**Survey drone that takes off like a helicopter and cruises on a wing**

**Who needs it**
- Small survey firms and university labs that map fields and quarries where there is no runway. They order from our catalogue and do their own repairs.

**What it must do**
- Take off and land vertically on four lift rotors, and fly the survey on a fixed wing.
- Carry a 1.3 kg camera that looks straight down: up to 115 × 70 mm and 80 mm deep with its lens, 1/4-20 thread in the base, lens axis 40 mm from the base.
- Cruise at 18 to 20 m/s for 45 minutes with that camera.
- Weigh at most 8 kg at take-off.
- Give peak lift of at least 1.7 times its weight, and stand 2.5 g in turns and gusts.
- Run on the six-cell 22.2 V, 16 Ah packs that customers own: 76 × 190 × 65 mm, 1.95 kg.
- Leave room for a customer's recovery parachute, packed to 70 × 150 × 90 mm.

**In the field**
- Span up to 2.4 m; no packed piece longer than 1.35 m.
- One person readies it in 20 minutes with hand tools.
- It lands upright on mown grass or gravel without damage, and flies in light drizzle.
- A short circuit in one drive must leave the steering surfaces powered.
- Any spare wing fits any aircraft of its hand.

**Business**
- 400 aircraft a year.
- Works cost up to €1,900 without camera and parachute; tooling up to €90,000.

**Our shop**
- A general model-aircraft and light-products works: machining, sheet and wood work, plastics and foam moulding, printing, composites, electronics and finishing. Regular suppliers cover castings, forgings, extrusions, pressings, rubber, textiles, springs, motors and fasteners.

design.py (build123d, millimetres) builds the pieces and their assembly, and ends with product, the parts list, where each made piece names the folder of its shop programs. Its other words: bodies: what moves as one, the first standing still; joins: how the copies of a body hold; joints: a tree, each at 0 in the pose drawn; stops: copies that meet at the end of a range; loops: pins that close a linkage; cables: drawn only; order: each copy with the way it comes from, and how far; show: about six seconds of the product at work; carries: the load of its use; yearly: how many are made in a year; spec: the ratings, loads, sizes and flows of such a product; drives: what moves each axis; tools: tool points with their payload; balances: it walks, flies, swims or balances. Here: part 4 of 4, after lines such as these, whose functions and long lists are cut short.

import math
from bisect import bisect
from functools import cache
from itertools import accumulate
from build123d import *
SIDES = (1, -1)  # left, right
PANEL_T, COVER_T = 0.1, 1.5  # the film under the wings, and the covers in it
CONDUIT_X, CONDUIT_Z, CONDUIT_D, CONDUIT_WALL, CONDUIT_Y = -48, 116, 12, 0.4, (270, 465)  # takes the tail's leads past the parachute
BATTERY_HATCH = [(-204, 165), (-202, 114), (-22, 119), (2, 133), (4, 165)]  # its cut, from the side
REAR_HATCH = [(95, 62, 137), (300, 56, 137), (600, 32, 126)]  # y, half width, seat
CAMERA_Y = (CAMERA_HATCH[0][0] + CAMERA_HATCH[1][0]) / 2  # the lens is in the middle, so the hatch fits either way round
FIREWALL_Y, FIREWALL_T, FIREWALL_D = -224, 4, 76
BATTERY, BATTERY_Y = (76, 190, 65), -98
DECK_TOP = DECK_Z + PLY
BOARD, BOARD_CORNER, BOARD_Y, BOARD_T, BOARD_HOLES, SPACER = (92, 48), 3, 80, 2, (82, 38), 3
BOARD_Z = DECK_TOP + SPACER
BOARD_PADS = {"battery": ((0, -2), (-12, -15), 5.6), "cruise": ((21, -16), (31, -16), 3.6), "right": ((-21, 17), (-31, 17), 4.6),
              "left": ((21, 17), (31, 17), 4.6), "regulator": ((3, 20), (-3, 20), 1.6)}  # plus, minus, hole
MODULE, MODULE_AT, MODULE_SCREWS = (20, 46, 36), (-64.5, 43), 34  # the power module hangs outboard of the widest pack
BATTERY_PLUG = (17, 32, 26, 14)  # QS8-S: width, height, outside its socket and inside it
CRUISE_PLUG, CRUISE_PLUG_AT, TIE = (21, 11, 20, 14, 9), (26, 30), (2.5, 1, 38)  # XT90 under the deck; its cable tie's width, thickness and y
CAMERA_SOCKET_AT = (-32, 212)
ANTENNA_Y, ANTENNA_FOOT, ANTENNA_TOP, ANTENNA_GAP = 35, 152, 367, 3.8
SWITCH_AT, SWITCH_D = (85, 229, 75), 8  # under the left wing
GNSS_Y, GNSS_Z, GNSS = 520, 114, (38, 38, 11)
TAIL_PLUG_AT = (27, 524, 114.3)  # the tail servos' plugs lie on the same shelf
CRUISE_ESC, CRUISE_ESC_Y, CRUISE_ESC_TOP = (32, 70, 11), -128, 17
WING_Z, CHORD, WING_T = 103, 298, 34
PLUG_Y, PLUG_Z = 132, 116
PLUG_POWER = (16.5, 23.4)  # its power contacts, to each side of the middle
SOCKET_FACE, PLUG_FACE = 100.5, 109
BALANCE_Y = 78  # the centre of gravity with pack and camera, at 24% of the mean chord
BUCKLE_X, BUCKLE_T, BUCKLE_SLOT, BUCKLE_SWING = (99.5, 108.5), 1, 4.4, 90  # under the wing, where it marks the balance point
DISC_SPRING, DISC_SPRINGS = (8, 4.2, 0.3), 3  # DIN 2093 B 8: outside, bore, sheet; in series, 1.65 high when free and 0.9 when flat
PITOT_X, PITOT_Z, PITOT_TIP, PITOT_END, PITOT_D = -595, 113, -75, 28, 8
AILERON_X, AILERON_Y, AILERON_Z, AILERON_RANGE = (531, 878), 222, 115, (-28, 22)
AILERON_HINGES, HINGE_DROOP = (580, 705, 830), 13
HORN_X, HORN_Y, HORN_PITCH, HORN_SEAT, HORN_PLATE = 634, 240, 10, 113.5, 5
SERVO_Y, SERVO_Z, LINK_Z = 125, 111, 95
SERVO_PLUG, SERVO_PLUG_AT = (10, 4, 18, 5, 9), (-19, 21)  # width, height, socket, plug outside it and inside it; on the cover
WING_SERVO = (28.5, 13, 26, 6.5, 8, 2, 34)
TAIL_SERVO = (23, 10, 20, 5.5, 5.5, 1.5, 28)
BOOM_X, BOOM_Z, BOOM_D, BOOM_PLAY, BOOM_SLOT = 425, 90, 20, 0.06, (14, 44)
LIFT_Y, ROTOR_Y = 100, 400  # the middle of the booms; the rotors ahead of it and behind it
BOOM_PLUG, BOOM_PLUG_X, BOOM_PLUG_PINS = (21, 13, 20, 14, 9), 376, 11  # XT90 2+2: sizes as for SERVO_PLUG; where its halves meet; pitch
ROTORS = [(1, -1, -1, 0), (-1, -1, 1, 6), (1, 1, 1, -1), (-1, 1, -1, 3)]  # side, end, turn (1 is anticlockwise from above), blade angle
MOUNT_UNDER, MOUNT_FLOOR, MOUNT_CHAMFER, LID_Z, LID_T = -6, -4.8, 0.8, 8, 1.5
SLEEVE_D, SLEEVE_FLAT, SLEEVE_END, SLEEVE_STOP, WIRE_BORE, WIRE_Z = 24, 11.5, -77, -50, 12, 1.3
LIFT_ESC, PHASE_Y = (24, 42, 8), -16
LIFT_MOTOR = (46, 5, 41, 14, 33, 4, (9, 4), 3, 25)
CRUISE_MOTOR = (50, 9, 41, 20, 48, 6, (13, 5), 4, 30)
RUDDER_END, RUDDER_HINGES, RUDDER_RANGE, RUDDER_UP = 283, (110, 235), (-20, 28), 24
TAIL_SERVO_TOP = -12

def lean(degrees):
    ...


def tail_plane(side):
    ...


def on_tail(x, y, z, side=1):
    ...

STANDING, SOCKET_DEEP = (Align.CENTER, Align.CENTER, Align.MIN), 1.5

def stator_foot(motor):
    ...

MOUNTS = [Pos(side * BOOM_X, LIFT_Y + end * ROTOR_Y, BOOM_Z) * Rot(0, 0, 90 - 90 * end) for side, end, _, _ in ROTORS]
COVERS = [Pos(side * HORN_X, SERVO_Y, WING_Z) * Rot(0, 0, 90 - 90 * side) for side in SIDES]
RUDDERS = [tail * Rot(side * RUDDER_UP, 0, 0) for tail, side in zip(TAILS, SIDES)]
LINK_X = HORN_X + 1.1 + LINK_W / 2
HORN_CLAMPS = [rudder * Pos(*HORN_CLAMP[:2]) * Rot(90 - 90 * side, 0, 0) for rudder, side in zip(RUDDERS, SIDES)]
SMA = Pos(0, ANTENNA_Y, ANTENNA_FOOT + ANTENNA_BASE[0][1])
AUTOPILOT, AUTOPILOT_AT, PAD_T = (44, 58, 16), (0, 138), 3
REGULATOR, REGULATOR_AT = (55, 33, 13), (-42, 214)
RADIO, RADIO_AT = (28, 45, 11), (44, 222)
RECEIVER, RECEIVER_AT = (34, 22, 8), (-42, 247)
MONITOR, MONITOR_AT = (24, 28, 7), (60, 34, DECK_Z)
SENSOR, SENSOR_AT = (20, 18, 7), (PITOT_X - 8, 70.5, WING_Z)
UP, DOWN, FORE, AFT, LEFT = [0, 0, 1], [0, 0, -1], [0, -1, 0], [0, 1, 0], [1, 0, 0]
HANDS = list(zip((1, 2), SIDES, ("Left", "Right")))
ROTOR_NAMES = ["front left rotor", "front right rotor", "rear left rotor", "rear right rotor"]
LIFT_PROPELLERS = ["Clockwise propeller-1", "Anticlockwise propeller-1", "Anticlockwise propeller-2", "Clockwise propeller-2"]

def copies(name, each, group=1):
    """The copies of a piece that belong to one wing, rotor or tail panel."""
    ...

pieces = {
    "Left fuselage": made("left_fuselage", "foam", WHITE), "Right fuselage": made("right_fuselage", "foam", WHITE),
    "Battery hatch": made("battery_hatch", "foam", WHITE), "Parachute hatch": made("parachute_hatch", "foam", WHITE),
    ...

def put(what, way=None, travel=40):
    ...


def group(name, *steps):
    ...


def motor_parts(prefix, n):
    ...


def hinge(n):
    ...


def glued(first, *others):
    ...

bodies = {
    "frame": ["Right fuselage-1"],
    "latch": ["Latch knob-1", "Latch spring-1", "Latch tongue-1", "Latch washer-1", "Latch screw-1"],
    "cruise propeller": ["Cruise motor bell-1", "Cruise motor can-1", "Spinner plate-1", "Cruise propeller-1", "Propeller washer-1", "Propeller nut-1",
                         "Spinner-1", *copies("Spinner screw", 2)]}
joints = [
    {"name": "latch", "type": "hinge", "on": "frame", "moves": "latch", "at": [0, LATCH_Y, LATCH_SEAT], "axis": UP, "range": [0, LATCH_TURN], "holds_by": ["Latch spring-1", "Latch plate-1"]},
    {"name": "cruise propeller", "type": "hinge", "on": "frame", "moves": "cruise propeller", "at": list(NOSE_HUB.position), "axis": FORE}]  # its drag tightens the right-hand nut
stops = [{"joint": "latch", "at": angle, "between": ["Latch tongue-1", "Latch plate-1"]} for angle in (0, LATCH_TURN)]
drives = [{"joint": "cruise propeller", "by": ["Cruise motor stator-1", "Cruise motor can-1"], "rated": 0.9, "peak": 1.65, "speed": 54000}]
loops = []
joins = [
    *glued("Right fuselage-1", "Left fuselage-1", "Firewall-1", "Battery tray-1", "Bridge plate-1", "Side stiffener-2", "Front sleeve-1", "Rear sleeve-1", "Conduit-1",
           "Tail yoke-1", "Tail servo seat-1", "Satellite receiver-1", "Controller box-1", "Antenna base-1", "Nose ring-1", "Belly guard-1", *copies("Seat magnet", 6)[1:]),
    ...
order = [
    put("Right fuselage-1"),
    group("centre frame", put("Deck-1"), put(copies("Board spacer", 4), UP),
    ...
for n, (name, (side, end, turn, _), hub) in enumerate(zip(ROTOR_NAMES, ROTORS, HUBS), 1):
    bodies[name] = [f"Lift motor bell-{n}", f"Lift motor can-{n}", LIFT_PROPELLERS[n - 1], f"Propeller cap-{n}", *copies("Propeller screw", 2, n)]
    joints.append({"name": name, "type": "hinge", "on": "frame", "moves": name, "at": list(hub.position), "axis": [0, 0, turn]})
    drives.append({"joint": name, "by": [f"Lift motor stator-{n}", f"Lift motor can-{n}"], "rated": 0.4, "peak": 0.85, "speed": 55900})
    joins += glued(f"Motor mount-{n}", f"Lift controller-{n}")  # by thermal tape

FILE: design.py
for n, side, hand in HANDS:
    low, out, inward = hand.lower(), [side, 0, 0], [-side, 0, 0]
    wing, aileron, rib, seat = f"{hand} wing-1", f"{hand} aileron-1", f"{hand} wing rib-1", f"{hand} fuselage rib-1"
    spars, saddles, caps = [f"Main spar-{n}", f"Rear spar-{n}"], [f"Front saddle-{n}", f"Rear saddle-{n}"], copies("Saddle cap", 2, n)
    link_screws, link_nuts, links, rod_nuts = (copies(piece, 2, n) for piece in ("Link screw", "Link nut", "Ball link", "Rod nut"))
    wing_hinges, tail_hinges = range(3 * n - 2, 3 * n + 1), range(2 * n + 5, 2 * n + 7)
    tail, discs = tail_plane(side), copies("Buckle spring", DISC_SPRINGS, n)

    bodies[f"{low} aileron"] = [aileron, f"Control horn-{n}", f"Horn plate-{n}", *copies("Horn screw", 2, n), link_screws[1], link_nuts[1], *(hinge(k)[1] for k in wing_hinges)]
    bodies[f"{low} buckle"] = [f"Wing buckle-{n}"]
    bodies[f"{low} servo arm"] = [f"Wing servo arm-{n}", link_screws[0], link_nuts[0]]
    bodies[f"{low} pushrod"] = [f"Pushrod-{n}", *links, *rod_nuts]
    bodies[f"{low} ruddervator"] = [f"{piece}-{n}" for piece in ("Ruddervator", "Drive horn", "Clamp screw", "Clamp nut", "Drive stud", "Tail servo spline")] + [hinge(k)[1] for k in tail_hinges]
    joints += [
        {"name": f"{low} aileron", "type": "hinge", "on": "frame", "moves": f"{low} aileron", "at": [side * AILERON_HINGES[1], AILERON_Y, AILERON_Z], "axis": LEFT, "range": list(AILERON_RANGE)},
        {"name": f"{low} buckle", "type": "hinge", "on": "frame", "moves": f"{low} buckle", "at": [side * BUCKLE_X[1], BALANCE_Y, WING_Z], "axis": DOWN,
         "range": [0, BUCKLE_SWING], "holds_by": [discs[0], f"Wing buckle-{n}"]},
        {"name": f"{low} servo arm", "type": "hinge", "on": "frame", "moves": f"{low} servo arm", "at": [side * (HORN_X - 6), SERVO_Y, SERVO_Z], "axis": LEFT},
        {"name": f"{low} pushrod", "type": "hinge", "on": f"{low} servo arm", "moves": f"{low} pushrod", "at": [side * LINK_X, SERVO_Y, LINK_Z], "axis": LEFT},
        {"name": f"{low} ruddervator", "type": "hinge", "on": "frame", "moves": f"{low} ruddervator", "at": list(on_tail(RUDDER_HINGES[0], 0, 0, side)),
         "axis": list(tail.x_dir * side), "range": [angle - RUDDER_UP for angle in RUDDER_RANGE]}]
    stops += [{"joint": f"{low} buckle", "at": angle, "between": [f"Wing buckle-{n}", f"Buckle screw-{2 * n - 1}"]} for angle in (0, BUCKLE_SWING)]
    loops.append({"between": [f"{low} pushrod", f"{low} aileron"], "at": [side * LINK_X, AILERON_Y, LINK_Z], "axis": LEFT})
    drives += [{"joint": f"{low} aileron", "by": [f"Wing servo-{n}", f"Wing servo arm-{n}"], "rated": 0.38, "peak": 0.5, "speed": 320},  # 16 mm arm, 20 mm horn
               {"joint": f"{low} ruddervator", "by": [f"Tail servo-{n}", f"Tail servo spline-{n}"], "rated": 0.22, "peak": 0.31, "speed": 400}]

    probe, sensor = ["Pitot tube-1"] * (side < 0), ["Airspeed sensor-1"] * (side < 0)
    inserts = [f"Boom insert-{k}" for k in (n, n + 2)]
    joins += [*glued(f"{hand} fuselage-1", seat, f"Tail socket-{n}", f"Servo socket-{n + 2}"), *glued(seat, "Front sleeve-1", "Rear sleeve-1"), *glued("Tail yoke-1", f"Tail socket-{n}"),
              *glued(wing, rib, *spars, *saddles, *probe, f"Wing panel-{n}", f"Servo frame-{n}", f"Plug cradle-{n}", *(hinge(k)[0] for k in wing_hinges)),
              *glued(rib, *spars), *([spar, saddle, "glue"] for spar, saddle in zip(spars, saddles)), *([f"Boom-{n}", cap, "clamp"] for cap in caps),
              [saddles[0], f"Boom pin-{n}", "press"], *glued(aileron, *(hinge(k)[1] for k in wing_hinges)),
              *glued(f"Wing panel-{n}", *sensor), *glued(f"Plug cradle-{n}", f"Boom socket-{n}"), *glued(f"Servo cover-{n}", f"Servo socket-{n}"),
              *glued(f"Boom-{n}", f"Boom liner-{n}", *inserts),
              *([f"{kind} plug-{k}", f"{kind} socket-{k}", "press"] for kind, k in (("Boom", n), ("Servo", n), ("Servo", n + 2))),
              [f"Tail panel-{n}", f"Tail spar-{n}", "overmould"], *glued(f"Tail panel-{n}", f"Tail rib-{n}", *(hinge(k)[0] for k in tail_hinges)),
              *glued(f"Tail rib-{n}", f"Tail spar-{n}"), *glued(f"Ruddervator-{n}", f"Drive horn-{n}", *(hinge(k)[1] for k in tail_hinges)),
              [f"Drive stud-{n}", f"Drive horn-{n}", "clamp"]]

    pods = [step for k, end in ((n, FORE), (n + 2, AFT)) for step in (
        put(f"Boom insert-{k}", end), put(f"Motor mount-{k}", end), put(copies("Sleeve bolt", 2, k), UP), put(copies("Sleeve nut", 2, k), DOWN), put(f"Lift controller-{k}", UP),
        group(f"lift motor {k}", put(f"Mount lid-{k}"), put(motor_parts("Lift", k), UP), put(copies("Motor screw", 4, k), DOWN)),
        put(f"@lift motor {k}", UP), put(copies("Lid screw", 4, k), UP))]
    order += [
        group(f"{low} wing seat", put(seat), put(f"Wing socket-{n}", out), put(copies("Connector screw", 2, n), out)), put(f"@{low} wing seat", out),
        *(put(what, tail.x_dir) for what in (f"Tail socket-{n}", [f"Tail servo-{n}", f"Tail servo spline-{n}"], f"Drive stud-{n}", f"Tail servo cover-{n}", copies("Tail servo screw", 2, n))),
        *({"put": [f"Servo {half}-{n + 2}"], "path": [[0, way * 28, 0], [-side * 15, 0, 0], [0, 0, 50]]} for half, way in (("socket", -1), ("plug", 1))),
        group(f"{low} wing", put(wing),
              group(f"{low} main spar", put(spars[0]), put(saddles[0], out, 350), put(f"Boom pin-{n}", DOWN)), group(f"{low} rear spar", put(spars[1]), put(saddles[1], out)),
              put(f"@{low} main spar", DOWN), put(f"@{low} rear spar", DOWN),
              group(f"{low} root", put(rib), put(f"Wing plug-{n}", inward), put(copies("Connector screw", 2, n + 2), inward)), put(f"@{low} root", inward, 130),
              group(f"{low} cradle", put(f"Plug cradle-{n}"), put(f"Boom socket-{n}", UP)), put(f"@{low} cradle", DOWN), put([f"Servo frame-{n}", *sensor], DOWN),
              *(put(piece, FORE) for piece in probe), put(f"Wing panel-{n}", DOWN),
              group(f"{low} wing servo", put(f"Servo cover-{n}"), put([f"Wing servo-{n}", f"Wing servo arm-{n}"], UP), put(copies("Servo screw", 2, n), out),
                    put(f"Servo socket-{n}", UP), put(f"Servo plug-{n}", inward)),
              put(f"@{low} wing servo", DOWN), put(copies("Cover screw", 4, n), DOWN),
              group(f"{low} aileron", put(aileron), put(f"Horn plate-{n}", UP), put(f"Control horn-{n}", DOWN), put(copies("Horn screw", 2, n), DOWN),
                    *(put(hinge(k), [0, -1, lean(HINGE_DROOP)]) for k in wing_hinges)),
              put(f"@{low} aileron", AFT, 90),
              group(f"{low} pushrod", put(f"Pushrod-{n}"), *(put(ends[k], way) for ends in (rod_nuts, links) for k, way in enumerate((FORE, AFT)))), put(f"@{low} pushrod", DOWN),
              put(link_screws, out), put(link_nuts, inward),
              group(f"{low} boom", put(f"Boom-{n}"), put(f"Boom liner-{n}", UP), *pods), put(f"@{low} boom", DOWN, 70), put(caps, DOWN), put(copies("Saddle screw", 4, n), DOWN),
              {"put": [f"Boom plug-{n}"], "path": [[side * (BOOM_PLUG[4] + 0.5), 0, 0], [0, 0, -40]]}, put(f"Plug cover-{n}", DOWN), put(copies("Plug cover screw", 2, n), DOWN)),
        put(f"@{low} wing", out, 120), put([*copies("Spar screw", 2, n), f"Front peg screw-{n}", f"Rear peg screw-{n}"], UP),
        *(put(what, DOWN) for what in (f"Buckle washer-{n}", f"Wing buckle-{n}", *discs, copies("Buckle screw", 2, n))),
        group(f"{low} tail", put(f"Tail spar-{n}"), put(f"Tail panel-{n}", tail.x_dir, 300), put(f"Tail rib-{n}", -tail.x_dir),
              group(f"{low} ruddervator", put(f"Ruddervator-{n}"), put(f"Drive horn-{n}", -tail.x_dir), *(put(hinge(k), -Plane(RUDDERS[n - 1]).y_dir) for k in tail_hinges)),
              put(f"@{low} ruddervator", tail.y_dir, 70)),
        put(f"@{low} tail", tail.x_dir, 60), put(f"Tail lock screw-{n}", tail.z_dir * -side), put(f"Tail spar screw-{n}", tail.z_dir * side),
        put(f"Clamp nut-{n}", -Plane(HORN_CLAMPS[n - 1]).z_dir, 10), put(f"Clamp screw-{n}", Plane(HORN_CLAMPS[n - 1]).z_dir, 12)]

order += [
    put("Antenna-1", UP), put("Battery-1", UP, 140), {"put": copies("Battery strap", 2), "in_place": "tied"},
    {"put": ["Battery plug-1"], "path": [[0, -45, 0], [0, 0, 80]]},
    group("camera hatch", put("Camera hatch-1"), put(copies("Hatch magnet", 2, 3), UP)), put("@camera hatch", DOWN),
    group("parachute hatch", put("Parachute hatch-1"), put(["Hatch tongue-1", *copies("Hatch magnet", 2, 2)], DOWN)),
    {"put": ["@parachute hatch"], "turn": {"at": [0, *REAR_HATCH[-1][::2]], "axis": LEFT, "angle": -2.3}, "path": [[0, -16, 0.8], [0, 0, 60]]},
    group("battery hatch", put("Battery hatch-1"), put(["Latch plate-1", *copies("Hatch magnet", 2)], DOWN), put("Latch knob-1", UP),
          *(put(piece, DOWN) for piece in ("Latch spring-1", "Latch tongue-1", "Latch washer-1", "Latch screw-1"))),
    {"put": ["@battery hatch"], "turn": {"at": [0, BATTERY_HATCH[-1][0], ANTENNA_FOOT], "axis": LEFT, "angle": -10}, "path": [[0, -20, 2], [0, 0, 60]]},
    put(LIFT_PROPELLERS, UP), put(copies("Propeller cap", 4), UP), put(copies("Propeller screw", 8), UP),
    *(put(piece, FORE) for piece in ("Spinner plate-1", "Cruise propeller-1", "Propeller washer-1", "Propeller nut-1", "Spinner-1")), put(copies("Spinner screw", 2), FORE)]


def lead(d, colour, *corners):
    """A cable on the frame that runs straight between its corners and bends on a little over three diameters."""
    points = [Vector(p) for p in corners]
    ways = [(b - a).normalized() for a, b in zip(points, points[1:])]
    through = [(points[0], ways[0])]
    for corner, before, after in zip(points[1:], ways, ways[1:]):
        run = 3.1 * d * math.tan(math.acos(min(before.dot(after), 1)) / 2)
        through += [(corner - before * run, before), (corner + after * run, after)]
    through.append((points[-1], ways[-1]))
    return {"d": d, "finish": f"{colour} rubber", "through": [["frame", list(p), list(way)] for p, way in through]}


def pad(name, pole, z):
    """Over or under the place where a lead enters the distribution board; pole is 1 for plus and -1 for minus."""
    x, y = BOARD_PADS[name][pole < 0]
    return Vector(x, BOARD_Y + y, z)


def loom(colours, step, *corners):
    """A plug-in lead of thin cores that lie side by side, each a step from the last; they end square on their plugs."""
    points, steps = [Vector(p) for p in corners], [Vector(step)] * len(corners)
    for end, beside in ((0, 1), (-1, -2)):
        way = (points[beside] - points[end]).normalized()
        steps[end] = steps[end] - way * steps[end].dot(way)
    return [lead(CORE_D, colour, *(p + by * (k - (len(colours) - 1) / 2) for p, by in zip(points, steps))) for k, colour in enumerate(colours)]


def over_deck(colours, start, socket, z):
    """A lead from the top of a unit to a socket of the autopilot."""
    x, y = AUTOPILOT_AT[0] + socket[0], AUTOPILOT_AT[1] + socket[1]
    return loom(colours, ACROSS, start, (*start[:2], z), (x, y, z), (x, y, PILOT_TOP))


# Rails: 22.2 V from the pack (240 A at 15C) through its plug and the power module to the distribution board, 8 AWG:
#   56 A in hover, 130 A in transition, and 231 A for seconds with all five motors at their peak. No fuse lies in this common lead; each branch has its own:
#   80 A to the cruise controller (75 A peak) through an XT90, 12 AWG;
#   80 A to each wing (28 A in hover, 78 A peak) through two 40 A contacts and two 14 AWG leads a pole, the boom's XT90, and 14 AWG to each lift controller (39 A peak);
#   5 A to the regulator, so that the surfaces still steer when a drive's fuse has opened.
#   5 V 10 A from the regulator, 18 AWG on two pins a pole, to the autopilot's servo rail, which feeds the camera too; 5 V 3 A from the power module to the autopilot, its sensors and the radios.
# Every XT90 has minus at its key's chamfer, and every servo plug ground there, 5 V in the middle and the signal opposite, so a boom or servo has one pinout on both sides.
# Each motor has three phase leads, as thick as its supply, from its controller, which reads the rotor by back-EMF and brakes it electrically: there is no encoder or brake.
# Autopilot outputs: four lift controllers and two aileron servos through the D-subs; the cruise controller, two tail servos and the camera's shutter directly.
#   A D-sub's signal contacts: servo 5 V, servo ground, aileron, two digital throttles and, on the right, sensor 5 V, sensor ground and the airspeed sensor's CAN pair.
#   The camera's socket: 5 V, ground, shutter and the exposure signal that tags each shot.
# Autopilot inputs: current sensor, cell monitor, satellite receiver with compass, airspeed sensor, radio control receiver, telemetry radio, arming switch.
# The pack has no cut-off, which would drop the aircraft: the autopilot lands it on a low cell or a hot pack, and it is charged outside on a balancer.
# Stop: the arming switch and the radio's kill command cut all motor outputs; the battery plug cuts every rail.
# No lead crosses the camera's room under the deck, and those to the tail pass the parachute in the conduit.
POLES = ((1, "red"), (-1, "black"))
CORE_D, ACROSS, ALONG, LEVEL, BUNDLED = 1.2, (1.25, 0, 0), (0, 1.25, 0), (1.25, 1.25, 0), (0.9, 0.9, 0.9)
LOOM_Z, POWER_Z, SIGNAL_Z, LEAD_X = 119.8, 112, 115.8, 4.3  # in the wing's duct, at the boom's plug, and beside the boom's inserts
SUPPLY, SERVO, SERIAL = ("black", "red"), ("brown", "red", "orange"), ("black", "red", "green", "yellow")
BOARD_TOP, UNDER_DECK, PLUG_BACK, SOCKET_BACK = BOARD_Z + BOARD_T, 97.5, PLUG_FACE + 9, SOCKET_FACE - 9
ESC_FRONT, ESC_REAR, ESC_Z = CRUISE_ESC_Y - CRUISE_ESC[1] / 2, CRUISE_ESC_Y + CRUISE_ESC[1] / 2, CRUISE_ESC_TOP - 2.2
BEHIND_PACK, CRUISE_Z, PILOT_SIDE, PILOT_TOP = 2.5, 94.5, AUTOPILOT[0] / 2, DECK_TOP + PAD_T + AUTOPILOT[2] - SOCKET_DEEP
MODULE_FRONT, MODULE_REAR = MODULE_AT[1] - MODULE[1] / 2, MODULE_AT[1] + MODULE[1] / 2


def past_parachute(colours, k, *start):
    """One of the three leads from the tail's shelf through the conduit, to the autopilot's rear socket."""
    z, x = CONDUIT_Z + 2.6 * k, 3.5 + 5 * k
    return loom(colours, LEVEL, *start, (start[-1][0], 490, z), (CONDUIT_X, 478, z), (CONDUIT_X, 263, z), (x, 240, 127.5), (x, 158, 127.5), (x, 158, PILOT_TOP))


cables = [lead(4, "black", (x, FIREWALL_Y - stator_foot(CRUISE_MOTOR), 59), (x, -207, 59), (x, -199.5, 23), (x, -178, ESC_Z), (x, ESC_FRONT, ESC_Z)) for x in (-4.2, 0, 4.2)]
for pole, colour in POLES:
    pack_z, board_z, x = 81 + 7 * pole, 85 - 4 * pole, pad("cruise", pole, 0).X
    corner = (REGULATOR_AT[0] - 15 + 1.3 * pole, 118 + 1.3 * pole)
    outlet, rail = (REGULATOR_AT[0] + 14 + 1.4 * pole, REGULATOR_AT[1] - 9), (AUTOPILOT_AT[0] - 10 + 1.4 * pole, AUTOPILOT_AT[1] + 10)
    cables += [
        lead(5.5, colour, (-BATTERY[0] / 2, -43, pack_z), (MODULE_AT[0], -24, pack_z), (MODULE_AT[0], MODULE_FRONT - BATTERY_PLUG[2], pack_z)),
        lead(5.5, colour, (MODULE_AT[0] + MODULE[0] / 2, MODULE_REAR - 5, board_z), pad("battery", pole, board_z), pad("battery", pole, BOARD_Z)),
        lead(4, colour, pad("cruise", pole, BOARD_Z), pad("cruise", pole, CRUISE_Z), (x, CRUISE_PLUG_AT[1] + CRUISE_PLUG[2], CRUISE_Z)),
        lead(4, colour, (x, CRUISE_PLUG_AT[1] - CRUISE_PLUG[3], CRUISE_Z), (x, BEHIND_PACK, CRUISE_Z), (-3 * pole, BEHIND_PACK, 45), (-3 * pole, BEHIND_PACK, ESC_Z), (-3 * pole, ESC_REAR, ESC_Z)),
        lead(2.4, colour, pad("regulator", pole, BOARD_TOP), pad("regulator", pole, 126.5), (*corner, 126.5), (corner[0], 204, 126.5), (corner[0], 204, DECK_TOP + REGULATOR[2])),
        lead(2.4, colour, (*outlet, DECK_TOP + REGULATOR[2]), (*outlet, 132), (*rail, 132), (*rail, PILOT_TOP))]
cables += [
    lead(1.8, "white", (7.5, ESC_REAR, ESC_Z), (7.5, BEHIND_PACK, ESC_Z), (7.5, BEHIND_PACK, 45), (42, BEHIND_PACK, 97), (42, 64, 97), (55, 78, 97), (55, 98, 108.5), (55, 112, 108.5), (PILOT_SIDE, 112, 108.5)),
    lead(2.5, "black", (0, ANTENNA_Y, SMA.position.Z - 6), (0, ANTENNA_Y, 119.5), (24, 26, 119.5), (53, 26, 127.8), (53, 204, 127.8), (53, 204, DECK_TOP + RADIO[2])),
    *(lead(3, "clear", (x, PITOT_END, PITOT_Z), (x, 37, 104.8), (x, SENSOR_AT[1] - SENSOR[1] / 2, 104.8)) for x in (PITOT_X, PITOT_X - 3.1)),  # total and static pressure
    lead(3.5, "white", (BATTERY[0] / 2, -46, 83), (MONITOR_AT[0], -18, UNDER_DECK), (MONITOR_AT[0], MONITOR_AT[1] - MONITOR[1] / 2, UNDER_DECK)),  # balance lead and thermistor
    *loom(SERVO, LEVEL, (62, MONITOR_AT[1] + MONITOR[1] / 2, UNDER_DECK), (62, 78, UNDER_DECK), (62, 98, 109.5), (62, 117, 109.5), (PILOT_SIDE, 117, 109.5)),
    *loom(SERIAL, LEVEL, (-60, MODULE_REAR, UNDER_DECK), (-60, 78, UNDER_DECK), (-60, 98, 109.5), (-60, 115, 109.5), (-PILOT_SIDE, 115, 109.5)),
    *past_parachute(SERIAL, 0, (0, GNSS_Y - GNSS[1] / 2, CONDUIT_Z)),
    *over_deck(SERVO, (RECEIVER_AT[0] - 6, RECEIVER_AT[1], DECK_TOP + RECEIVER[2] - SOCKET_DEEP), (-13, 0), 128),
    *over_deck(SERIAL, (RADIO_AT[0], RADIO_AT[1] + 14, DECK_TOP + RADIO[2] - SOCKET_DEEP), (13, 0), 129.5),
    *loom(SUPPLY, BUNDLED, (SWITCH_AT[0] - 8, *SWITCH_AT[1:]), (50, *SWITCH_AT[1:]), (19, SWITCH_AT[1], 92), (19, SWITCH_AT[1], 126), (14, 148, 126), (14, 148, PILOT_TOP)),
    *loom(SERIAL, LEVEL, (CAMERA_SOCKET_AT[0] + SERVO_PLUG[2], CAMERA_SOCKET_AT[1], 99), (-6, CAMERA_SOCKET_AT[1], 99), (-6, CAMERA_SOCKET_AT[1], 125), (-31, 160, 125), (-31, 160, 115), (-PILOT_SIDE, 160, 115)),
    *loom(SERIAL, LEVEL, (PITOT_X - 10, SENSOR_AT[1] + SENSOR[1] / 2, 108), (PITOT_X - 10, 102, LOOM_Z), (PITOT_X - 10, PLUG_Y - 4, LOOM_Z), (-PLUG_BACK, PLUG_Y - 4, LOOM_Z)),
    *loom(SERIAL, ALONG, (-PILOT_SIDE, PLUG_Y + 7, 110.5), (-64, PLUG_Y + 7, 110.5), (-82, PLUG_Y + 7, PLUG_Z), (-SOCKET_BACK, PLUG_Y + 7, PLUG_Z))]
for (_, side, hand), cover in zip(HANDS, COVERS):
    (x, y), z, socket_back = SERVO_PLUG_AT, COVER_T + SERVO_PLUG[1] / 2, side * (BOOM_PLUG_X - BOOM_PLUG[2])
    on_cover = lambda *at: (cover * Pos(*at)).position
    turn, shelf = on_cover(x + SERVO_PLUG[2] + 9, y, z), Vector(side * TAIL_PLUG_AT[0], TAIL_PLUG_AT[1], TAIL_PLUG_AT[2] + SERVO_PLUG[1] / 2)
    cables += [
        # The aileron servo's lead, and the wing's with a loop that lets the cover come out
        *loom(SERVO, BUNDLED, on_cover(-5 - WING_SERVO[2], 2, 8), on_cover(-37, 2, 8), on_cover(-37, y, z), on_cover(x - SERVO_PLUG[3], y, z)),
        *loom(SERVO, BUNDLED, (side * PLUG_BACK, PLUG_Y + 2, LOOM_Z), (side * (HORN_X - 31), PLUG_Y + 2, LOOM_Z), (side * (HORN_X - 31), 198, LOOM_Z), (turn.X, 198, LOOM_Z),
              (turn.X, turn.Y, LOOM_Z), turn, on_cover(x + SERVO_PLUG[2], y, z)),
        *(lead(1.8, "white", (side * PLUG_BACK, PLUG_Y + end, SIGNAL_Z), (socket_back, PLUG_Y + end, SIGNAL_Z)) for end in SIDES),
        *loom((*SERVO, "white", "white"), ALONG, (side * PILOT_SIDE, PLUG_Y, 110.5), (side * 64, PLUG_Y, 110.5), (side * 82, PLUG_Y, PLUG_Z), (side * SOCKET_BACK, PLUG_Y, PLUG_Z)),
        # The tail servo's lead through the yoke to its plug, and the lead from there on
        *loom(SERVO, ACROSS, on_tail(TAIL_SERVO_TOP - TAIL_SERVO[2], -14, 0, side), (side * 2.5, 797, 95), (side * 2.5, 778, 95), (side * 2.5, 766, 108), (side * 2.5, 700, 108),
              shelf + Vector(0, 36, 0), shelf + Vector(0, SERVO_PLUG[3], 0)),
        *past_parachute(SERVO, side, tuple(shelf - Vector(0, SERVO_PLUG[2], 0)))]
    for pole, colour in POLES:
        for k, y in zip((-1, 1), PLUG_POWER):
            start, y, to = Vector(0, 1.6 * k * pole, 0), PLUG_Y + pole * y, PLUG_Y + pole * (BOOM_PLUG_PINS / 2 + 1.6 * k)
            cables += [
                lead(3.2, colour, pad(hand.lower(), pole, BOARD_TOP) + start, pad(hand.lower(), pole, BOARD_TOP + 12) + start, (side * 62, y, PLUG_Z), (side * SOCKET_BACK, y, PLUG_Z)),
                lead(3.2, colour, (side * PLUG_BACK, y, PLUG_Z), (side * 135, y, PLUG_Z), (side * 195, to, POWER_Z), (socket_back, to, POWER_Z))]
for (side, end, _, _), mount in zip(ROTORS, MOUNTS):
    esc_y, esc_top = LIFT_Y + end * (ROTOR_Y + 2 - LIFT_ESC[1] / 2), MOUNT_FLOOR + LIFT_ESC[2]
    plug_back = side * (BOOM_PLUG_X + BOOM_PLUG[3])
    for pole, colour in POLES:
        x, y, z = side * BOOM_X + LEAD_X * pole, PLUG_Y + BOOM_PLUG_PINS / 2 * pole + 1.7 * end, BOOM_Z + WIRE_Z
        cables.append(lead(3.2, colour, (plug_back, y, POWER_Z), (x, y, POWER_Z), (x, y, z), (x, esc_y, z)))
    x, y, z = side * BOOM_X, PLUG_Y + end, BOOM_Z + 4.6
    cables.append(lead(1.8, "white", (plug_back, y, SIGNAL_Z), (x, y, SIGNAL_Z), (x, y, z), (x + 3.6, esc_y - end * 62, z), (x + 3.6, esc_y - end * 23, z), (x, esc_y, z - 2.5)))
    cables += [lead(3.2, "black", *((mount * Pos(x, PHASE_Y, z)).position for z in (esc_top, LID_Z + LID_T + stator_foot(LIFT_MOTOR)))) for x in (-3.4, 0, 3.4)]


def controls(left_aileron, right_aileron, left_tail, right_tail):
    return {"left aileron": left_aileron, "right aileron": right_aileron, "left ruddervator": left_tail - RUDDER_UP, "right ruddervator": right_tail - RUDDER_UP}


product = {
    "name": "Loong 2160 VTOL quadplane",
    "yearly": 400,
    "pieces": pieces, "bodies": bodies, "joins": joins, "joints": joints, "stops": stops, "loops": loops, "drives": drives, "order": order,
    "cables": cables,
    "balances": True,
    "tools": [{"on": "Camera bracket-1", "at": [0, CAMERA_Y, 60], "payload_kg": 1.3}],
    "show": [
        {"move": controls(AILERON_RANGE[1], AILERON_RANGE[0], RUDDER_RANGE[0], RUDDER_RANGE[0]), "seconds": 0.8},
        {"move": controls(AILERON_RANGE[0], AILERON_RANGE[1], RUDDER_RANGE[1], RUDDER_RANGE[1]), "seconds": 0.8},
        {"move": {**{name: 1080 for name in ROTOR_NAMES}, **controls(0, 0, 0, 0)}, "seconds": 1.6, "steady": True},
        {"move": {**{name: 2160 for name in ROTOR_NAMES}, "cruise propeller": 1080}, "seconds": 1.6, "steady": True},
        {"move": {"cruise propeller": 2160, **controls(12, -15, 15, -10)}, "seconds": 1.4, "steady": True}],
    "carries": [{"on": ["Camera bracket-1"], "newtons": 13}],
    "spec": {"grams": 5750, "size": [2160, 1360, 395], "volts": 22.2,
             "loads": [{"on": "Mount lid-1", "newtons": 40, "way": UP}, {"on": "Mount lid-4", "newtons": 40, "way": UP},  # peak thrusts
                       {"on": "Firewall-1", "newtons": 57, "way": FORE}]},
}
